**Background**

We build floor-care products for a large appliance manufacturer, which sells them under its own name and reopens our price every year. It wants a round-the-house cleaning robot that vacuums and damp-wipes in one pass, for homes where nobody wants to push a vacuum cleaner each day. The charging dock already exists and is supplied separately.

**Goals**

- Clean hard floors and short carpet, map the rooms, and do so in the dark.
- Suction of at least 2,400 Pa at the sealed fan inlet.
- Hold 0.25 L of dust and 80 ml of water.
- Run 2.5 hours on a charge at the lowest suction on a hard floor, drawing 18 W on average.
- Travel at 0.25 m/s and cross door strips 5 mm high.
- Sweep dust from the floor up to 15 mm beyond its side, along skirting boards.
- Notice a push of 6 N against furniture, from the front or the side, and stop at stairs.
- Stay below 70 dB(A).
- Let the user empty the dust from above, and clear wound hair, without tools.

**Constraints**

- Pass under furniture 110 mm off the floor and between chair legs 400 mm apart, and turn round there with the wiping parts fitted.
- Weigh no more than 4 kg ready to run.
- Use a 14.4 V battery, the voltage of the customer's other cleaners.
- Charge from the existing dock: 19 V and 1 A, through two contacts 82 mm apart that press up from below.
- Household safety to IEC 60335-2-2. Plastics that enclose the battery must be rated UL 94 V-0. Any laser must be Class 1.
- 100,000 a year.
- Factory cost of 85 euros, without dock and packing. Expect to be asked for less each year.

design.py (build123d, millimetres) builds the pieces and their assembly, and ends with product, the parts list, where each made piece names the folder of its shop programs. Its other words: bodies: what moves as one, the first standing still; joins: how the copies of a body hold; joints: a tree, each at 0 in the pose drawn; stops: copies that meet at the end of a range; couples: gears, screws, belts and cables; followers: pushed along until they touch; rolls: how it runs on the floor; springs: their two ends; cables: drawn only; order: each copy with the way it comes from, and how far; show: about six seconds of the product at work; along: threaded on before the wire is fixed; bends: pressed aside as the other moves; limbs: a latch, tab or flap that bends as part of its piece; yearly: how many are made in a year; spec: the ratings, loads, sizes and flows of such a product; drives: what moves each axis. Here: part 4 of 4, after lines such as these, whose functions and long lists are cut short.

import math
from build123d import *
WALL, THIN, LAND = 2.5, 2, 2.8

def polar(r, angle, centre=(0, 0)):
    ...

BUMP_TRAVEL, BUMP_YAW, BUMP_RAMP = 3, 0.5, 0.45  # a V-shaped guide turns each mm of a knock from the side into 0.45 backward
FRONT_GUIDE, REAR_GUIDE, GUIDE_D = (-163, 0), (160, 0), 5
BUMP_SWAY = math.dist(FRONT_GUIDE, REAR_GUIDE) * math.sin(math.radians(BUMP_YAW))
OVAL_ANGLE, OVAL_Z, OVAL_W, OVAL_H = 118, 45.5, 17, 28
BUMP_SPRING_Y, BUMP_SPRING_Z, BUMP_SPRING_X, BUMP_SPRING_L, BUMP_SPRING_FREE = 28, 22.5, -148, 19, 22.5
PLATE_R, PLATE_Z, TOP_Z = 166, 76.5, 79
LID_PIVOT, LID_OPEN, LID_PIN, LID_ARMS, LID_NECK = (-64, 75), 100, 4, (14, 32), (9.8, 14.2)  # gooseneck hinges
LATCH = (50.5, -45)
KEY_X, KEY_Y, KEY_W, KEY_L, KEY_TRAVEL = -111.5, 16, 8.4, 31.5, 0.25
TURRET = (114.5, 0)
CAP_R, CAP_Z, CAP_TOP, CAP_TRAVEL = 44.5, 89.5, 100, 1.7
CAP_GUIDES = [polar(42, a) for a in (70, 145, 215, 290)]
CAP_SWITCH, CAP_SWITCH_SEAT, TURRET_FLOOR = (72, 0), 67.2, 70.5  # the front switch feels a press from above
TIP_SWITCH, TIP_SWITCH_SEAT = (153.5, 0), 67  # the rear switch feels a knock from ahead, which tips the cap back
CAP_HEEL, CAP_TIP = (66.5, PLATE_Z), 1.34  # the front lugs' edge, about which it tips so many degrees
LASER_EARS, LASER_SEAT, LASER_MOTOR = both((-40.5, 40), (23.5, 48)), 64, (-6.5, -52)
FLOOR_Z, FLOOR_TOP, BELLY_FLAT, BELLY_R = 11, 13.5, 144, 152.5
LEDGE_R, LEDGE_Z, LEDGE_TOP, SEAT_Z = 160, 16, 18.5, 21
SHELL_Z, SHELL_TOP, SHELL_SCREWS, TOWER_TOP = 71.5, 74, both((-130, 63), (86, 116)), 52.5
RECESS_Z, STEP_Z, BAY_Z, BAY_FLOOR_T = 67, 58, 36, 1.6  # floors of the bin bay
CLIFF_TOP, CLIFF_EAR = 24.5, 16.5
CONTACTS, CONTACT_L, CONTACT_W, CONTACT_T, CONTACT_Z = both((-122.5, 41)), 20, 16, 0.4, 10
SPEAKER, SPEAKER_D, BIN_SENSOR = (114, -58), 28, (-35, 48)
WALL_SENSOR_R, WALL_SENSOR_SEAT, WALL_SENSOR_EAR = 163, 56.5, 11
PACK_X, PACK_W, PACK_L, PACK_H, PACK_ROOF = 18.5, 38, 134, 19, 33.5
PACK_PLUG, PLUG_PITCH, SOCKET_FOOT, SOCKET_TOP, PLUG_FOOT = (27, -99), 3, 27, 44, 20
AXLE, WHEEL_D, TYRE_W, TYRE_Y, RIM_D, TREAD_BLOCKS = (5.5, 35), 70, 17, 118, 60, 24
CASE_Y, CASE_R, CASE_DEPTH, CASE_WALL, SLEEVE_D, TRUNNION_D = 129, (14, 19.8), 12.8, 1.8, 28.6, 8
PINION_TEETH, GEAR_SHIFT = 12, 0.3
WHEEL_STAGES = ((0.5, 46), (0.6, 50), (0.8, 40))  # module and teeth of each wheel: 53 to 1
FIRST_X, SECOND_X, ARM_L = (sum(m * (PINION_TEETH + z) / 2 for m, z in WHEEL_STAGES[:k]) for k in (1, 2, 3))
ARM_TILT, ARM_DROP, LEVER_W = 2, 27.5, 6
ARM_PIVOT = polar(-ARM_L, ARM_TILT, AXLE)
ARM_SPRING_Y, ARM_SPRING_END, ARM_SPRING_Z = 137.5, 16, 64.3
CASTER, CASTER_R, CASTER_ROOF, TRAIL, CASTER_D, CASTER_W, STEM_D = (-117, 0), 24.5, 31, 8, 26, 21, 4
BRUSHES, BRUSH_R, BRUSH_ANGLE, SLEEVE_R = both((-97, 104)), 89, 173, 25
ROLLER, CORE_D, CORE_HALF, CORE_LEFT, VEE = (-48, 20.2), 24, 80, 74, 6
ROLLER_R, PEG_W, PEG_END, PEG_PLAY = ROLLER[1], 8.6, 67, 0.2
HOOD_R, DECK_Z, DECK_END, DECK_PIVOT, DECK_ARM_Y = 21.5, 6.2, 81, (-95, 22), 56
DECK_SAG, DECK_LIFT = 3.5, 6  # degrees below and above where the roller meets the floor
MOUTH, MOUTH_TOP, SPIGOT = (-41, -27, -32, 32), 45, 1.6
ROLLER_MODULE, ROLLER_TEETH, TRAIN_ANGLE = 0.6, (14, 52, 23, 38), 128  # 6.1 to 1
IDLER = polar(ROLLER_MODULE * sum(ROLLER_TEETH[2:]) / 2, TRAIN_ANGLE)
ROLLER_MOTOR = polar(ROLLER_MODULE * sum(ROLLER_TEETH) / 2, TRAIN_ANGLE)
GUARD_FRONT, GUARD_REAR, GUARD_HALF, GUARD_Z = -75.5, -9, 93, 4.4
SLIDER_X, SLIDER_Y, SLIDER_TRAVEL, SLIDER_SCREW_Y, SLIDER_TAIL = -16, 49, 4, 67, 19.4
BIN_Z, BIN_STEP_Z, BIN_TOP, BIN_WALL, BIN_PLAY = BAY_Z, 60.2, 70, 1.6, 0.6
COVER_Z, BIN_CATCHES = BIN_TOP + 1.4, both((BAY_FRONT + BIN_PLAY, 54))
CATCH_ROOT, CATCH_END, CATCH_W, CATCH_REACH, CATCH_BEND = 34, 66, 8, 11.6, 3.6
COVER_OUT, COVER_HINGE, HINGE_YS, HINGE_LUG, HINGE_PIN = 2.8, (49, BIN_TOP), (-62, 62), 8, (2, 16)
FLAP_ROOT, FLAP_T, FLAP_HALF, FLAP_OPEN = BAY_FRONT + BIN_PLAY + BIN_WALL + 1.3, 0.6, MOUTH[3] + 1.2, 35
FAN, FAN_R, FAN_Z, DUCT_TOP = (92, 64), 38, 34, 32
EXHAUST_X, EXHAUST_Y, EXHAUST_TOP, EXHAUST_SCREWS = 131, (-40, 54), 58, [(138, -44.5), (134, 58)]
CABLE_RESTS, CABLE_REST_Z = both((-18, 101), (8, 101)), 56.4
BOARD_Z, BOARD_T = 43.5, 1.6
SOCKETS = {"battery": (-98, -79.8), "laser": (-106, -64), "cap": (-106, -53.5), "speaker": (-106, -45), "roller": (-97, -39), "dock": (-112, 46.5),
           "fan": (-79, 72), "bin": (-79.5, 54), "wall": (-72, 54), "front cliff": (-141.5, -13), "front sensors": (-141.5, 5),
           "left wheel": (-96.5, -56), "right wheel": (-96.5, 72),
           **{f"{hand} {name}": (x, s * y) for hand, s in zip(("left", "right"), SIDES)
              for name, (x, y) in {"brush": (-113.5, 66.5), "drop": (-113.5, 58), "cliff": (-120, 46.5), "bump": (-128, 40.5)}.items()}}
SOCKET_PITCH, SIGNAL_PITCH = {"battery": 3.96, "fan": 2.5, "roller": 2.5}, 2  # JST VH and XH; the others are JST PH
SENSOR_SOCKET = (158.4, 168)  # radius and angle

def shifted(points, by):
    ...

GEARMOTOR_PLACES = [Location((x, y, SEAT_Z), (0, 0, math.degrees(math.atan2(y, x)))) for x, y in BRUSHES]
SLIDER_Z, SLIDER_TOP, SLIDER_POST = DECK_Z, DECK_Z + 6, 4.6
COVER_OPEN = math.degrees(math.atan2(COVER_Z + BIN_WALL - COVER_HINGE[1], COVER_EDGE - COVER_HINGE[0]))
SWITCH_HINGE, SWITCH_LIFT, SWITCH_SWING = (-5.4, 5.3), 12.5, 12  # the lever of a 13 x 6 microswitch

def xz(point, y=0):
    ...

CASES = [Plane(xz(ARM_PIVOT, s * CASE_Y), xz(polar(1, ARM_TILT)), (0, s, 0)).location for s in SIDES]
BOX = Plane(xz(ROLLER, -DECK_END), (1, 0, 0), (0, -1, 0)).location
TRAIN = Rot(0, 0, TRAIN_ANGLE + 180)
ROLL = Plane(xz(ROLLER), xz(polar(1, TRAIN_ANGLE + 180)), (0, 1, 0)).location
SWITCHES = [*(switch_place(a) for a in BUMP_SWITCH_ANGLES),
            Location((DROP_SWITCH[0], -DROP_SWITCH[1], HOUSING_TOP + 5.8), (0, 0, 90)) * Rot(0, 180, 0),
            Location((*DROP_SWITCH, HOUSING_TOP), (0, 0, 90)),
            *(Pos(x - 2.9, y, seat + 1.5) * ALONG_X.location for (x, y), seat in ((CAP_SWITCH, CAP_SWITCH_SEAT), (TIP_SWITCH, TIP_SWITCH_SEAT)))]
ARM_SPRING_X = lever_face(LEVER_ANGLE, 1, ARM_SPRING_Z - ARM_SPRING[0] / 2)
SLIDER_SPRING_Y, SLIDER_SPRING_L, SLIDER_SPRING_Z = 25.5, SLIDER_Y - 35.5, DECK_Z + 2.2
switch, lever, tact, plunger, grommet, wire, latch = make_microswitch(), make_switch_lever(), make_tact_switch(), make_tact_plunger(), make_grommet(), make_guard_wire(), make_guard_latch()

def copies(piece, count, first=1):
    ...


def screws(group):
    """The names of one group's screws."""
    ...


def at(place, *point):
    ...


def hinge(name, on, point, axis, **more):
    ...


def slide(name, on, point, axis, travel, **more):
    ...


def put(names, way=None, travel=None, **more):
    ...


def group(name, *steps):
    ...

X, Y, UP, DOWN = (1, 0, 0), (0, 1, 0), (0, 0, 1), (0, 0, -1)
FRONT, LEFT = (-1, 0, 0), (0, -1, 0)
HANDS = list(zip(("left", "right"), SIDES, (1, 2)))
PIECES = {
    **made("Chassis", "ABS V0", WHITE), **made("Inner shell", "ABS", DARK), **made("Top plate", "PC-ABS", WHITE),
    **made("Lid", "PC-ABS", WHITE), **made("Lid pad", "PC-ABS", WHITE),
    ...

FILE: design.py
BODIES = {
    "body": ["Chassis-1"],
    "bumper": ["Bumper-1", "Bumper flange-1", "Front window-1", "Side window-1", "Rub strip-1", "Retaining ring-1", *screws("ring")],
    "lid": ["Lid-1", "Lid pad-1", "Washer-6"], "lid latch": ["Push latch plunger-1"],
    "bin": ["Dust bin-1", "Bin magnet-1", "Inlet flap-1", "Mesh filter-1", "Foam filter-1", "Pleated filter-1", "Filter gasket-1"],
    "bin cover": ["Bin cover-1", "Cover gasket-1", *copies("Hinge pin", 2)],
    "turret cap": ["Turret cap-1", "Turret collar-1", *copies("Turret post", 4)], "cap switch": ["Microswitch lever-5"], "tip switch": ["Microswitch lever-6"],
    "laser head": ["Laser scanner head-1"], "fan": ["Suction fan impeller-1"],
    "caster": ["Caster fork-1", "Caster stem-1", "Caster clip-1", "Caster axle-1"], "caster roller": ["Caster roller-1"],
    "deck": ["Brush deck-1", "Roller gear case-1", "Roller gear cover-1", "Roller motor-1", "Gear pin-5", "Drive bearing outer ring-1",
             "Roller end cap-1", "End bearing inner ring-1", "Brush guard-1", "Guard lip-1",
             *copies("Guard wire", 2), *copies("Latch spring", 2), *copies("Roller motor screw", 2), *copies("Washer", 2, 4),
             *screws("box"), *screws("box cover"), *screws("latches"), "Bellows-1"],
    "roller": ["Roller core-1", "Roller plug-1", "Roller gear-1", "Drive bearing inner ring-1",
               "End bearing outer ring-1", *copies("Roller blade", 2), *copies("Bristle strip", 2)],
    "idler gear": ["Idler gear-1"], "roller motor": ["Roller motor shaft-1", "Roller pinion-1"]}

JOINS = [
    ["Top plate-1", "Inner shell-1", "snap"], ["Lid pad-1", "Lid-1", "glue"], ["Washer-6", "Lid-1", "glue"],
    ["Push latch-1", "Inner shell-1", "snap"], *([c, "Inner shell-1", "glue"] for c in copies("Microswitch", 2, 5)),
    ["Bumper flange-1", "Bumper-1", "weld"], ["Front window-1", "Bumper-1", "glue"], ["Side window-1", "Bumper-1", "glue"],
    ["Rub strip-1", "Bumper-1", "press"], *([post, end, "glue"] for post in copies("Turret post", 4) for end in ("Turret cap-1", "Turret collar-1")),
    ["Caster stem-1", "Caster fork-1", "press"], ["Caster axle-1", "Caster fork-1", "snap"], ["Voice speaker-1", "Chassis-1", "glue"],
    ["Bin sensor-1", "Inner shell-1", "glue"], ["Bin magnet-1", "Dust bin-1", "glue"],
    ["Bellows-1", "Brush deck-1", "glue"], ["Roller pinion-1", "Roller motor shaft-1", "press"], ["Gear pin-5", "Roller gear case-1", "press"],
    ["Drive bearing outer ring-1", "Roller gear case-1", "press"], ["Drive bearing inner ring-1", "Roller gear-1", "press"],
    ["Roller plug-1", "Roller core-1", "weld"],
    ["End bearing outer ring-1", "Roller core-1", "press"], ["End bearing inner ring-1", "Roller end cap-1", "press"],
    ["Brush guard-1", "Brush deck-1", "snap"],  # rigid hooks that toe in, and the two latches at the rear
    ["Guard lip-1", "Brush guard-1", "glue"], ["Cover gasket-1", "Bin cover-1", "glue"], ["Filter gasket-1", "Pleated filter-1", "glue"],
    ["Battery socket-1", "Chassis-1", "snap"],
    ["Battery plug-1", "Battery socket-1", "press"],  # its contacts' grip and a thumb latch hold it
    *([c, "Bin cover-1", "press"] for c in copies("Hinge pin", 2)), ["Inlet flap-1", "Dust bin-1", "press"], ["Inlet gasket-1", "Inner shell-1", "glue"],
    ["Outlet gasket-1", "Intake duct-1", "glue"], ["Fan gasket-1", "Intake duct-1", "glue"],
    ["Silencer foam-1", "Exhaust duct-1", "glue"], ["Battery pad-1", "Chassis-1", "glue"],
    ["Tank top-1", "Tank base-1", "weld"],  # on a hot plate, all round and along the dam
    ["Tank top-1", "Chassis-1", "snap"], ["Filler plug-1", "Tank top-1", "press"],
    *([c, "Chassis-1", "stake"] for c in copies("Charging plate", 2)),
    *([c, "Chassis-1", "glue"] for c in copies("Microswitch", 2)),
    *([c, "Tank base-1", "press"] for c in copies("Wick", 3)), *([c, "Tank base-1", "glue"] for c in copies("Hook tape", 4)),
    *([c, "Mop cloth-1", "sew"] for c in copies("Loop tape", 4)),
    *([c, "Roller core-1", "glue"] for c in copies("Roller blade", 2) + copies("Bristle strip", 2)),
    *([c, "Brush guard-1", "glue"] for c in copies("Guard wire", 2)),
    *([c, "Main board-1", "solder"] for c in copies("Tact switch", 2))]

JOINTS = [
    {"name": "bumper", "type": "turn-slide", "on": "body", "moves": "bumper", "at": [*REAR_GUIDE, LEDGE_Z], "axis": list(X), "about": list(UP),
     "range": {"slide": [0, BUMP_TRAVEL], "turn": [-BUMP_YAW, BUMP_YAW]}, "after": {"bumper.slide": round(BUMP_RAMP * BUMP_SWAY, 2)}},
    # The latch's magnet holds the lid shut by Washer-6; pressed to open, the lid dips a further 0.75 degrees with the plunger
    hinge("lid", "body", xz(LID_PIVOT), LEFT, range=[0, LID_OPEN], holds_by="hand"),
    slide("lid latch", "body", (*LATCH, RECESS_Z), UP, [-1.5, 3.5], after={"lid": LID_OPEN}, holds_by=["Push latch plunger-1", "Push latch-1"]),
    slide("bin", "body", (0, 0, BIN_TOP), UP, [0, 70], after={"lid": LID_OPEN}, comes_out=True, holds_by="hand"),  # the outlet gasket's friction keeps it down
    hinge("bin cover", "bin", xz(COVER_HINGE), Y, range=[0, round(COVER_OPEN, 1)], holds_by="hand",
          after={"lid": LID_OPEN, "bin": 70, "left catch": CATCH_BEND, "right catch": CATCH_BEND}),
    {"name": "turret cap", "type": "turn-slide", "on": "body", "moves": "turret cap", "at": list(xz(CAP_HEEL)), "axis": list(DOWN), "about": list(Y),
     "range": {"slide": [0, CAP_TRAVEL], "turn": [0, CAP_TIP]}},  # it floats on four springs
    *(hinge(name, "body", at(place, *SWITCH_HINGE, 2.9), FRONT, range=[0, SWITCH_SWING]) for name, place in zip(("cap switch", "tip switch"), SWITCHES[4:])),
    hinge("laser head", "body", (*TURRET, LASER_SEAT), UP), hinge("fan", "body", (*FAN, FAN_Z + 22), UP),
    hinge("caster", "body", (*CASTER, CASTER_ROOF), UP), hinge("caster roller", "caster", (CASTER[0] + TRAIL, 0, CASTER_D / 2), Y),
    hinge("deck", "body", xz(DECK_PIVOT), LEFT, range=[-DECK_SAG, DECK_LIFT], holds_by="load", lifted=True),  # the floor carries it
    hinge("roller", "deck", xz(ROLLER), LEFT), hinge("idler gear", "deck", at(BOX, *IDLER, 5), LEFT),
    hinge("roller motor", "deck", at(BOX, *ROLLER_MOTOR, 0), LEFT)]

STOPS = [
    {"joint": "lid", "at": 0, "between": ["Washer-6", "Push latch plunger-1"]},
    {"joint": "lid", "at": LID_OPEN, "between": ["Lid-1", "Inner shell-1"]},
    {"joint": "bin", "at": 0, "between": ["Dust bin-1", "Inner shell-1"]},
    {"joint": "bin cover", "at": 0, "between": ["Cover gasket-1", "Dust bin-1"]},
    {"joint": "bin cover", "at": round(COVER_OPEN, 1), "between": ["Bin cover-1", "Dust bin-1"]},
    *({"joint": f"turret cap.{move}", "at": 0, "between": ["Turret collar-1", "Top plate-1"]} for move in ("slide", "turn")),
    *({"joint": f"turret cap.{move}", "at": end, "between": ["Turret collar-1", "Inner shell-1"]} for move, end in (("slide", CAP_TRAVEL), ("turn", CAP_TIP))),
    *({"joint": "bumper.slide", "at": end, "between": ["Retaining ring-1", "Chassis-1"]} for end in (0, BUMP_TRAVEL)),
    {"joint": "deck", "at": -DECK_SAG, "between": ["Brush deck-1", "Chassis-1"]},
    {"joint": "deck", "at": DECK_LIFT, "between": ["Brush deck-1", "Inner shell-1"]}]

COUPLES = [{"follows": "idler gear", "drive": "roller", "ratio": -ROLLER_TEETH[3] / ROLLER_TEETH[2], "between": ["Idler gear-1", "Roller gear-1"]},
           {"follows": "roller motor", "drive": "idler gear", "ratio": -ROLLER_TEETH[1] / ROLLER_TEETH[0],
            "between": ["Roller pinion-1", "Idler gear-1"]}]
FOLLOWERS = [{"joint": name, "between": [f"Microswitch lever-{k}", "Turret collar-1"], "toward": -1} for name, k in (("cap switch", 5), ("tip switch", 6))]
LIMBS = [{"name": "inlet flap", "of": "Inlet flap-1", "axis": list(LEFT), "range": [0, FLAP_OPEN], "at": [FLAP_ROOT + 0.4, 0, BIN_STEP_Z + BIN_WALL + FLAP_T / 2],
          "box": [[FLAP_ROOT + 0.4, -FLAP_HALF - 0.1, BIN_STEP_Z], [MOUTH[1] + 2, FLAP_HALF + 0.1, BIN_TOP]]},
         *({"name": f"{hand} catch", "of": "Bin cover-1", "axis": [0, 0, s], "range": [0, CATCH_BEND], "at": [x - 2, s * (CATCH_ROOT + 0.2), COVER_Z],
            "box": [[x - CATCH_REACH - 1, min(span), BIN_TOP - 3], [x - 0.3, max(span), COVER_Z + 2]]}
           for (hand, s, _), (x, _) in zip(HANDS, BIN_CATCHES) for span in [(s * (CATCH_ROOT + 0.2), s * (CATCH_END + 0.5))])]
SPRINGS = [{"copy": f"Cap spring-{k + 1}", "from": ["body", [x, y, TURRET_FLOOR]], "to": ["turret cap", [x, y, PLATE_Z]]}
           for k, (x, y) in enumerate(shifted(CAP_GUIDES, TURRET))]
DRIVES = [{"joint": "roller", "by": ["Roller motor-1", "Roller motor shaft-1"], "rated": 0.042, "peak": 0.25, "speed": 7500, "brake": False},
          {"joint": "fan", "by": ["Suction fan-1", "Suction fan impeller-1"], "rated": 0.012, "peak": 0.025, "speed": 108000, "brake": False},
          {"joint": "laser head", "by": ["Laser scanner base-1", "Laser scanner head-1"],
           "rated": 0.004, "peak": 0.01, "speed": 1800, "brake": False}]
MODULES = []

for hand, s, k in HANDS:
    case, housing, arm, inward, outward = f"{hand.title()} gear case-1", f"{hand.title()} wheel housing-1", f"{hand} arm", (0, -s, 0), (0, s, 0)
    pins, motor_screws, tufts = copies("Gear pin", 2, 2 * k - 1), copies("Wheel motor screw", 2, 2 * k - 1), copies("Bristle tuft", 3, 3 * k - 2)
    BODIES |= {
        arm: [case, f"Gear cover-{k}", f"Wheel motor-{k}", f"Bearing outer ring-{k}", f"Axle bush-{k}", *pins, *motor_screws, *screws(f"{hand} case")],
        f"{hand} wheel": [f"Wheel hub-{k}", f"Tyre-{k}", f"Output gear-{k}", f"Bearing inner ring-{k}", f"Wheel axle-{k}", f"Wheel clip-{k}"],
        f"{hand} second gear": [f"Second gear-{k}"], f"{hand} first gear": [f"First gear-{k}"],
        f"{hand} motor": [f"Wheel motor shaft-{k}", f"Wheel pinion-{k}"],
        f"{hand} brush": [f"Side gearmotor shaft-{k}", f"Side brush hub-{k}", f"Side brush arms-{k}", *tufts],
        f"{hand} key": [f"Key-{k}", f"Tact switch plunger-{k}"],  # the key only stands on the plunger
        f"{hand} latch": [f"Guard latch-{k}"],
        f"{hand} bump switch": [f"Microswitch lever-{k}"], f"{hand} drop switch": [f"Microswitch lever-{k + 2}"]}
    JOINS += [[f"Wheel pinion-{k}", f"Wheel motor shaft-{k}", "press"], [f"Bearing outer ring-{k}", case, "press"],
              [f"Tyre-{k}", f"Wheel hub-{k}", "overmould"], [f"Microswitch-{k + 2}", housing, "glue"],
              *([pin, case, "press"] for pin in pins), *([tuft, f"Side brush arms-{k}", "glue"] for tuft in tufts),
              [f"Side brush hub-{k}", f"Side gearmotor shaft-{k}", "snap"],
              [f"Side brush arms-{k}", f"Side brush hub-{k}", "overmould"], [f"Axle bush-{k}", f"Gear cover-{k}", "press"],
              *([f"{piece}-{k}", f"Wheel axle-{k}", "press"] for piece in ("Output gear", "Bearing inner ring"))]
    JOINTS += [
        hinge(arm, "body", xz(ARM_PIVOT, s * CASE_Y), Y, range=[0, ARM_DROP], lifted=True), hinge(f"{hand} wheel", arm, xz(AXLE, s * CASE_Y), Y),
        *(hinge(f"{hand} {name}", arm, at(CASES[k - 1], x, 0, z), Y)
          for name, x, z in (("second gear", SECOND_X, 7), ("first gear", FIRST_X, 7), ("motor", 0, 0))),
        hinge(f"{hand} brush", "body", (*BRUSHES[k - 1], SEAT_Z), (0, 0, s)),
        slide(f"{hand} key", "body", (KEY_X, s * KEY_Y, SHELL_Z), DOWN, [0, KEY_TRAVEL], holds_by=[f"Tact switch plunger-{k}", f"Tact switch-{k}"]),
        slide(f"{hand} latch", "deck", (SLIDER_X, s * SLIDER_Y, SLIDER_Z + 2), inward, [0, SLIDER_TRAVEL]),
        *(hinge(f"{hand} {name} switch", "body", at(place, *SWITCH_HINGE, 2.9), tuple(-place.z_axis.direction), range=[0, SWITCH_SWING])
          for name, place in (("bump", SWITCHES[k - 1]), ("drop", SWITCHES[k + 1])))]
    STOPS += [*({"joint": arm, "at": end, "between": [case, housing]} for end in (0, ARM_DROP)),
              *({"joint": f"{hand} latch", "at": end, "between": [f"Guard latch-{k}", "Brush guard-1"]} for end in (0, SLIDER_TRAVEL))]
    train = [("motor", "Wheel pinion"), ("first gear", "First gear"), ("second gear", "Second gear"), ("wheel", "Output gear")]
    COUPLES += [{"follows": f"{hand} {fast}", "drive": f"{hand} {slow}", "ratio": -teeth / PINION_TEETH, "between": [f"{small}-{k}", f"{big}-{k}"]}
                for (fast, small), (slow, big), (_, teeth) in list(zip(train, train[1:], WHEEL_STAGES))[::-1]]
    FOLLOWERS += [{"joint": f"{hand} bump switch", "between": [f"Microswitch lever-{k}", "Bumper-1"], "toward": -1},
                  {"joint": f"{hand} drop switch", "between": [f"Microswitch lever-{k + 2}", case], "toward": -1}]
    SPRINGS += [{"copy": f"Wheel spring-{k}", "from": [arm, [ARM_SPRING_X, s * ARM_SPRING_Y, ARM_SPRING_Z]],
                 "to": ["body", [ARM_SPRING_END, s * ARM_SPRING_Y, ARM_SPRING_Z]]},
                {"copy": f"Bumper spring-{k}", "from": ["body", [BUMP_SPRING_X, s * BUMP_SPRING_Y, BUMP_SPRING_Z]],
                 "to": ["bumper", [BUMP_SPRING_X - BUMP_SPRING_L, s * BUMP_SPRING_Y, BUMP_SPRING_Z]]},
                {"copy": f"Latch spring-{k}", "from": ["deck", [SLIDER_X, s * SLIDER_SPRING_Y, SLIDER_SPRING_Z]],
                 "to": [f"{hand} latch", [SLIDER_X, s * (SLIDER_SPRING_Y + SLIDER_SPRING_L), SLIDER_SPRING_Z]]}]
    DRIVES += [{"joint": f"{hand} wheel", "by": [f"Wheel motor-{k}", f"Wheel motor shaft-{k}"],
                "rated": 0.12, "peak": 0.45, "speed": 490, "brake": False},
               {"joint": f"{hand} brush", "by": [f"Side gearmotor-{k}", f"Side gearmotor shaft-{k}"],
                "rated": 0.04, "peak": 0.12, "speed": 900, "brake": False}]
    MODULES += [group(f"{hand} wheel", put(f"Wheel hub-{k}"), put(f"Tyre-{k}", outward, 20)),
                group(f"{hand} axle", put(f"Wheel axle-{k}"), put(f"Output gear-{k}", outward, 20)),
                group(f"{hand} cover", put(f"Gear cover-{k}"), put(f"Axle bush-{k}", inward, 10)),
                group(f"{hand} drive", put(case), put([f"Bearing outer ring-{k}", f"Bearing inner ring-{k}"], outward, 25), put(pins, outward, 25),
                      put([f"Wheel motor-{k}", f"Wheel motor shaft-{k}"], inward, 40),
                      put(motor_screws, outward, 25), put(f"Wheel pinion-{k}", outward, 20),
                      put(f"@{hand} axle", outward, 40), put(f"First gear-{k}", outward, 20),
                      put(f"Second gear-{k}", outward, 20), put(f"@{hand} cover", outward, 10),
                      put(screws(f"{hand} case"), outward, 15), put(f"@{hand} wheel", inward, 30),
                      put(f"Wheel clip-{k}", path=[list(CASES[k - 1].x_axis.direction * -6), [0, -10 * s, 0]])),
                group(f"{hand} housing", put(housing), put([f"Microswitch-{k + 2}", f"Microswitch lever-{k + 2}"], UP, 20)),
                group(f"{hand} brush", put(f"Side brush hub-{k}"), put(f"Side brush arms-{k}", DOWN, 10), put(tufts, UP, 15))]

ORDER = [
    *MODULES,
    group("caster roller", put("Caster roller-1"), put("Caster axle-1", Y, 30)),
    group("caster", put("Caster fork-1"), put("Caster stem-1", DOWN, 40), put("@caster roller", DOWN, 30)),
    group("roller", put("Roller core-1"), put("Roller plug-1", LEFT, 20), *(put(name, (ROLL * Rot(0, 0, a)).x_axis.direction, 25) for name, a in
          (("Roller blade-1", 0), ("Roller blade-2", 180), ("Bristle strip-1", 90), ("Bristle strip-2", 270))),
          put(["End bearing outer ring-1", "End bearing inner ring-1"], Y, 15), put("Roller end cap-1", Y, 15)),
    group("roller drive", put("Roller gear case-1"), put(["Drive bearing outer ring-1", "Drive bearing inner ring-1"], LEFT, 20),
          put("Gear pin-5", LEFT, 20), put(["Roller motor-1", "Roller motor shaft-1"], Y, 20),
          put(copies("Roller motor screw", 2), LEFT, 20), put("Roller pinion-1", LEFT, 15),
          put("Roller gear-1", LEFT, 30), put("Idler gear-1", LEFT, 15),
          put("Roller gear cover-1", LEFT, 10), put(screws("box cover"), LEFT, 15)),
    group("guard", put("Brush guard-1"), put(copies("Guard wire", 2), DOWN, 10), put("Guard lip-1", DOWN, 10)),
    group("deck", put("Brush deck-1"), put("@roller drive", LEFT, 50), put(screws("box"), LEFT, 20),
          put("@roller", turn={"at": xz(ROLLER, -(CORE_LEFT + PEG_END) / 2), "axis": X, "angle": -1}, path=[[0, 7.3, -0.13], [0, 0, -45]]),
          put("@guard", turn={"at": [GUARD_FRONT, 0, DECK_Z], "axis": Y, "angle": 3}, path=[[-1.35, 0, 0], [0, 0, -15]]),
          put(copies("Latch spring", 2), UP, 45), put(copies("Guard latch", 2), UP, 40), put(copies("Washer", 2, 4), UP, 40),
          put(screws("latches"), UP, 40), put("Bellows-1", UP, 20)),
    group("intake", put("Intake duct-1"), put("Outlet gasket-1", FRONT, 10), put("Fan gasket-1", UP, 40)),
    group("fan", put(["Suction fan-1", "Suction fan impeller-1"]), put(copies("Fan grommet", 3), DOWN, 10)),
    group("exhaust", put("Exhaust duct-1"), put("Silencer foam-1", DOWN, 40)),
    group("main board", put("Main board-1"), put(["Tact switch-1", "Tact switch plunger-1"], UP, 10),
          put(["Tact switch-2", "Tact switch plunger-2"], UP, 10)),
    group("shell", put("Inner shell-1"), put(["Laser scanner base-1", "Laser scanner head-1"], DOWN, 80), put(screws("laser"), DOWN, 60),
          put(["Wall sensor-1", "Bin sensor-1"], DOWN, 45), put(screws("wall sensor"), DOWN, 45),
          put(["Push latch-1", "Push latch plunger-1"], UP, 30),
          *(put([f"Microswitch-{k}", f"Microswitch lever-{k}"], UP, 30) for k in (5, 6)), put("Inlet gasket-1", UP, 30)),
    group("bumper", put("Bumper-1"), put("Bumper flange-1", UP, 10), put("Front window-1", FRONT, 90),
          put("Side window-1", (*polar(-1, OVAL_ANGLE), 0), 20), put("Rub strip-1", FRONT, 90)),
    group("turret", put("Turret collar-1"), put(copies("Turret post", 4), UP, 10), put("Turret cap-1", UP, 10)),
    group("lid", put("Lid-1"), put("Lid pad-1", UP, 10), put("Washer-6", DOWN, 10)),
    group("filter", put("Pleated filter-1"), put("Filter gasket-1", X, 10)),
    group("bin cover", put("Bin cover-1"), put("Cover gasket-1", DOWN, 15)),
    group("bin", put("Dust bin-1"), put("Bin magnet-1", UP, 20), put("@filter", UP, 40),
          put("Mesh filter-1", UP, 40), put("Foam filter-1", UP, 40), put("Inlet flap-1", UP, 15),
          put("@bin cover", turn={"at": xz(COVER_HINGE), "axis": Y, "angle": 20}, path=[[0, 0, 20]]), put("Hinge pin-1", LEFT, 20), put("Hinge pin-2", Y, 20)),
    group("cloth", put("Mop cloth-1"), put(copies("Loop tape", 4), UP, 10)),
    group("tank", put("Tank base-1"), put(copies("Wick", 3), UP, 10), put("Tank top-1", UP, 10),
          put("Filler plug-1", UP, 15), put(copies("Hook tape", 4), DOWN, 10), put("@cloth", DOWN, 10)),
    put("Chassis-1"), put(copies("Charging plate", 2), DOWN, 15),
    put([*copies("Cliff sensor", 3), "Voice speaker-1"], UP, 50), put(screws("cliff sensors"), UP, 50),
    put(["Battery pad-1", "Battery socket-1"], DOWN, 40), put(copies("Counterweight", 2), UP, 40), put(copies("Long screw", 4), UP, 45),
    put("@caster", DOWN, 40), put("Caster clip-1", FRONT, 10),
    *(put([f"Microswitch-{k}", f"Microswitch lever-{k}"], UP, 40) for k in (1, 2)),
    put("@left drive", UP, 70), put("@right drive", UP, 70), put("@left housing", UP, 50), put("@right housing", UP, 50),
    put(screws("housings"), UP, 50), put(copies("Wheel spring", 2), UP, 20),
    *(put([f"Side gearmotor-{k}", f"Side gearmotor shaft-{k}"], UP, 70) for k in (1, 2)), put(screws("gearmotors"), UP, 60),
    put("@deck", UP, 80), put(copies("Pivot clamp", 2), UP, 55), put(screws("clamps"), UP, 55),
    put("@intake", UP, 55), put(screws("intake"), UP, 55), put("@fan", UP, 50), put(copies("Washer", 3), UP, 40),
    put(screws("fan"), UP, 45), put("@exhaust", UP, 55), put(screws("exhaust"), UP, 60),
    put(copies("Bumper spring", 2), FRONT, 25), put(["@main board"], UP, 35), put("Sensor board-1", UP, 35), put(screws("boards"), UP, 40),
    put("@shell", UP, 70), put(screws("shell"), DOWN, 60),
    put("@bumper", path=[[BUMP_SPRING_L - BUMP_SPRING_FREE - 0.2, 0, 0], [0, 0, 90]]),  # lowered ahead of its free springs, then pushed home
    put("Retaining ring-1", DOWN, 25), put(screws("ring"), DOWN, 25),
    put("@bin", UP, 65), put(copies("Key", 2), UP, 50), put(copies("Cap spring", 4), UP, 30),
    put("@turret", UP, 35), put("@lid", UP, 30), put("Top plate-1", UP, 40),
    put(["Battery-1", "Battery plug-1"], DOWN, 35), put("Battery cover-1", DOWN, 20), put(screws("cover"), DOWN, 25),
    put("@left brush", DOWN, 15), put("@right brush", DOWN, 15),
    put("@tank", DOWN, 20)]


# The harness
PLUG_Z, LANE_Z, UPPER_LANE_Z = BOARD_Z + BOARD_T + 1, CABLE_REST_Z + 2.1, 62.8
AWG_18, AWG_22, AWG_26 = 1.8, 1.3, 1  # outside diameters


def wire(d, colour, *points, on="body"):
    """One wire through corners, bent at over three diameters' radius."""
    points = [Vector(p) for p in points]
    ways = [(b - a).normalized() for a, b in zip(points, points[1:])]
    through = [[on, points[0], ways[0]]]
    for corner, before, after in zip(points[1:], ways, ways[1:]):
        reach = 3.2 * d * math.tan(math.radians(before.get_angle(after)) / 2)
        through += [["body", corner - before * reach, before], ["body", corner + after * reach, after]]
    through.append(["body", points[-1], ways[-1]])
    return {"d": d, "finish": f"{colour} plastic",
            "through": [[body, [round(c, 2) for c in point], [round(c, 3) for c in way]] for body, point, way in through]}


def plugged(socket, pin, pins, z):
    """Down from that height to a pin of the main board's socket, counted from 0."""
    x, y = SOCKETS[socket]
    return [(x, y + (pin - (pins - 1) / 2) * SOCKET_PITCH.get(socket, SIGNAL_PITCH), height) for height in (z, PLUG_Z)]


def lead(socket, d, colours, start, step, *corners, on="body"):
    """A bundle with a wire for each pin, from a row of terminals about start, through corners, to the socket."""
    wires, count = [], len(colours.split())
    for pin, colour in enumerate(colours.split()):
        aside = Plane((0, 0, 0), z_dir=(1, 1, 1)).from_local_coords(polar(0.6 * d / math.sin(math.pi / count), 360 * pin / count))
        way = [Vector(corner) + aside for corner in corners]
        wires.append(wire(d, colour, Vector(start) + Vector(step) * (pin - (count - 1) / 2), *way, *plugged(socket, pin, count, way[-1].Z), on=on))
    return wires


def along(place, step):
    return place.x_axis.direction * step


SWITCH_WIRES, SENSOR_WIRES = "white black", "red black yellow"
ROLLER_TAGS = [at(BOX * Pos(*ROLLER_MOTOR) * TRAIN, *tag) for tag in ((-9.45, 0, -41), (9.2, 0, -42.8))]
CONTACT_TAGS = [(x, y + CONTACT_L / 2 - 3, FLOOR_TOP + CONTACT_T) for x, y in CONTACTS]
BIN_WIRE_Z, FAN_WIRE_Z, PACK_WIRES = STEP_Z - THIN - 1.5, FAN_Z + 32.6, "black white red"
CABLES = [
    *(wire(AWG_18, colour, *((PACK_PLUG[0] + (pin - 1) * PLUG_PITCH, y, z) for y, z in
                             ((-PACK_L / 2, 26), (-76, 26), (-86, 14.2), (PACK_PLUG[1], 14.2), (PACK_PLUG[1], PLUG_FOOT))))
      for pin, colour in enumerate(PACK_WIRES.split())),
    *lead("battery", AWG_18, PACK_WIRES, (*PACK_PLUG, SOCKET_TOP), (PLUG_PITCH, 0, 0), (*PACK_PLUG, LANE_Z), (-98, -99.5, LANE_Z)),
    *lead("fan", AWG_22, "red black yellow blue", (FAN[0], FAN[1] + 12, FAN_WIRE_Z), (2.5, 0, 0),
          (FAN[0], 100.5, FAN_WIRE_Z + 1), (55, 100.5, LANE_Z), (-30, 100.5, LANE_Z), (-79, 100.5, UPPER_LANE_Z)),
    *lead("laser", AWG_26, "red black yellow green", (100, -20, LASER_SEAT - 4), (2, 0, 0), (100, -20, 51),
          (73, -60, 51), (73, -103, UPPER_LANE_Z), (-106, -103, UPPER_LANE_Z)),
    *lead("cap", AWG_26, SWITCH_WIRES, at(SWITCHES[4], -2.54, -4.5, 2.9), along(SWITCHES[4], 5.08), (CAP_SWITCH[0], -2.5, 55), (62, -99, 55),
          (35, -99, UPPER_LANE_Z), (-101, -99, UPPER_LANE_Z), (-101, -70, UPPER_LANE_Z)),
    *(wire(AWG_26, colour, *((x, y, z) for x, z in ((TIP_SWITCH[0], TIP_SWITCH_SEAT - 3), (TIP_SWITCH[0], 59), (CAP_SWITCH[0] + 6, 59), (CAP_SWITCH[0] + 0.6, CAP_SWITCH_SEAT - 2.5))))
      for colour, y in zip(SWITCH_WIRES.split(), (-5.08, 0))),  # the tip switch, in parallel with the cap switch
    *lead("speaker", AWG_26, "red black", (*SPEAKER, FLOOR_TOP + 5), (6, 0, 0), (*SPEAKER, 35),
          (70, -103.5, 48), (30, -103.5, LANE_Z), (-110, -103.5, LANE_Z), (-110, -58, LANE_Z)),
    wire(AWG_22, "red", ROLLER_TAGS[0], (-84, -40, 65), *plugged("roller", 0, 2, 65), on="deck"),
    wire(AWG_22, "black", ROLLER_TAGS[1], (ROLLER_TAGS[1][0], -31, ROLLER_TAGS[1][2]), (-76, -31, 52), *plugged("roller", 1, 2, 52), on="deck"),
    wire(AWG_22, "red", CONTACT_TAGS[1], (*CONTACT_TAGS[1][:2], 32), (-135, 50, 32), (-135, 50, 54), (-123, 53, 54), *plugged("dock", 0, 2, 54)),
    wire(AWG_22, "black", CONTACT_TAGS[0], (*CONTACT_TAGS[0][:2], 37), (-132, 51.5, 37),
         (-132, 51.5, 52.5), (-122, 55.5, 52.5), *plugged("dock", 1, 2, 52.5)),
    *lead("front cliff", AWG_26, SENSOR_WIRES, (-149.5, 6, CLIFF_TOP), (0, 2, 0), (-149.5, 6, 55)),
    *lead("front sensors", AWG_26, "red black white yellow green blue grey orange", (*polar(*SENSOR_SOCKET), PLUG_Z),
          polar(SIGNAL_PITCH, SENSOR_SOCKET[1] + 90), (*polar(*SENSOR_SOCKET), 56.5)),
    *lead("wall", AWG_26, SENSOR_WIRES, (*polar(WALL_SENSOR_R - 7, OVAL_ANGLE), 42), polar(2, OVAL_ANGLE + 90),
          (*polar(146, OVAL_ANGLE), 42), (*polar(146, OVAL_ANGLE), 66.2), (-63, 90, 66.2), (-77, 90, 66.2)),
    *lead("bin", AWG_26, SWITCH_WIRES, (BIN_SENSOR[0] - 3.5, BIN_SENSOR[1] + 4, BIN_WIRE_Z), (0, 3, 0),
          (-58, BIN_SENSOR[1] + 4, BIN_WIRE_Z), (-66, BIN_SENSOR[1] + 4, 56))]
for hand, s, k in HANDS:
    bump, drop, motor = SWITCHES[k - 1], SWITCHES[k + 1], at(GEARMOTOR_PLACES[k - 1], -3, 0, 31)
    tags, encoder = at(bump, -2.54, -4.5, 2.9), at(CASES[k - 1], 0, -10.5 * s, -32.4)
    CABLES += [
        *lead(f"{hand} wheel", AWG_26, "red white blue black yellow green", encoder, along(CASES[k - 1], 1.8),
              (encoder[0], s * 97.4, 54.5), (-93, s * 97.4, 54.5), on=f"{hand} arm"),
        *lead(f"{hand} drop", AWG_26, SWITCH_WIRES, at(drop, -2.54, -3.8, 2.9), along(drop, 5.08),
              (-28.4, s * 123, 68.5), (-42, s * 109, 66), (-113.5, s * 109, 61)),
        *lead(f"{hand} brush", AWG_26, "red black", motor, (9, 0, 0), (*motor[:2], 62), (-112, s * 80, 58)),
        *lead(f"{hand} cliff", AWG_26, SENSOR_WIRES, (-81.8, s * 127.7, CLIFF_TOP),
              polar(2, s * 30), (-81.8, s * 127.7, 56.5), (-120, s * 100, 56.5)),
        *lead(f"{hand} bump", AWG_26, SWITCH_WIRES, tags, along(bump, 5.08), (-127, s * 73.5, tags[2]), (-127, s * 73.5, 58), (-141, s * 62, 58))]

product = {
    "name": "Robot vacuum cleaner with mop",
    "yearly": 100000,
    "pieces": PIECES, "bodies": BODIES, "joins": JOINS, "joints": JOINTS, "stops": STOPS,
    "couples": COUPLES, "followers": FOLLOWERS, "limbs": LIMBS, "springs": SPRINGS, "drives": DRIVES,
    "bends": [*(["Bellows-1", other] for other in ("Inner shell-1", "Inlet gasket-1", "Dust bin-1", "Inlet flap-1")),
              *([tuft, other] for tuft in copies("Bristle tuft", 6) for other in copies("Bristle strip", 2) + copies("Roller blade", 2))],
    "rolls": {"along": [-1, 0, 0], "wheels": [["left wheel", "Tyre-1"], ["right wheel", "Tyre-2"], ["caster roller", "Caster roller-1"]]},
    # Rails: the pack gives 14.4 V and 10 A at most through a 10 A fuse; all drives at their peaks take 9.5 A. It plugs into the socket beside it ("battery").
    #   A MOSFET switches the drives' rail. Either key turns it off through a flip-flop, without the controller, and it stays off until that arms it anew.
    #   A converter makes 5 V, 2 A from the pack or the dock, and a regulator 3.3 V, 0.8 A. The right key switches the pack through to it and the controller
    #   holds that switch on; let go, after a long press or at a low pack, nothing draws from the pack. The dock gives 19 V, 1 A through the charging plates
    #   ("dock"); it wakes the controller, and a MAX1873 charges the pack, however flat. Each load has a cable to the keyed socket named here.
    # The brushed motors are 12 V ones; their drivers pulse the pack's voltage down to that.
    # Wheel motors: a DRV8871 bridge each, limited to 1.4 A; their encoders, on 3.3 V, share the cable ("left wheel", "right wheel"). They brake by shorting.
    # Roller motor (3 A peak, "roller") and side brushes (0.5 A peak, "left brush", "right brush"): a MOSFET each, with a diode, a shunt that tells a jam,
    #   and a resettable fuse that opens if the jam lasts.
    # Fan: 14.4 V, 2.4 A, with its own driver, speed input and speed output ("fan"). Laser scanner: 5 V, 0.4 A, speed input, and serial output to the
    #   ESP32-S3 module, which keeps the map in its 8 MB ("laser").
    # Speaker: a 5 V amplifier ("speaker"). Cliff, wall and front sensors: 3.3 V, analogue inputs ("... cliff", "wall", "front sensors").
    # Bump, wheel-drop, cap and bin switches: inputs of the controller ("... bump", "... drop", "cap", "bin"). The keys sit on the board.
    "cables": CABLES, "order": ORDER,
    "show": [{"move": {"roll": 300, "left brush": 720, "right brush": 720, "roller": 1440, "laser head": 1080, "fan": 3600},
              "seconds": 3, "steady": True},
             {"move": {"bumper.slide": BUMP_TRAVEL, "laser head": 1200}, "seconds": 0.3},
             {"move": {"roll": 240, "bumper.slide": 0, "laser head": 1440}, "seconds": 0.7},
             {"move": {"lid": LID_OPEN}, "seconds": 1}, {"move": {"bin": 60}, "seconds": 1}],
    "spec": {"size": [None, None, CAP_TOP], "grams": 3500, "volts": 14.4, "watts": 18, "run_hours": 2.5,
             "flows": [{"of": "air", "in": [sum(MOUTH[:2]) / 2, 0, MOUTH_TOP - 2], "out": [EXHAUST_X + 20, 0, FAN_Z], "open": {"inlet flap": FLAP_OPEN}, "bore": 5}]}}
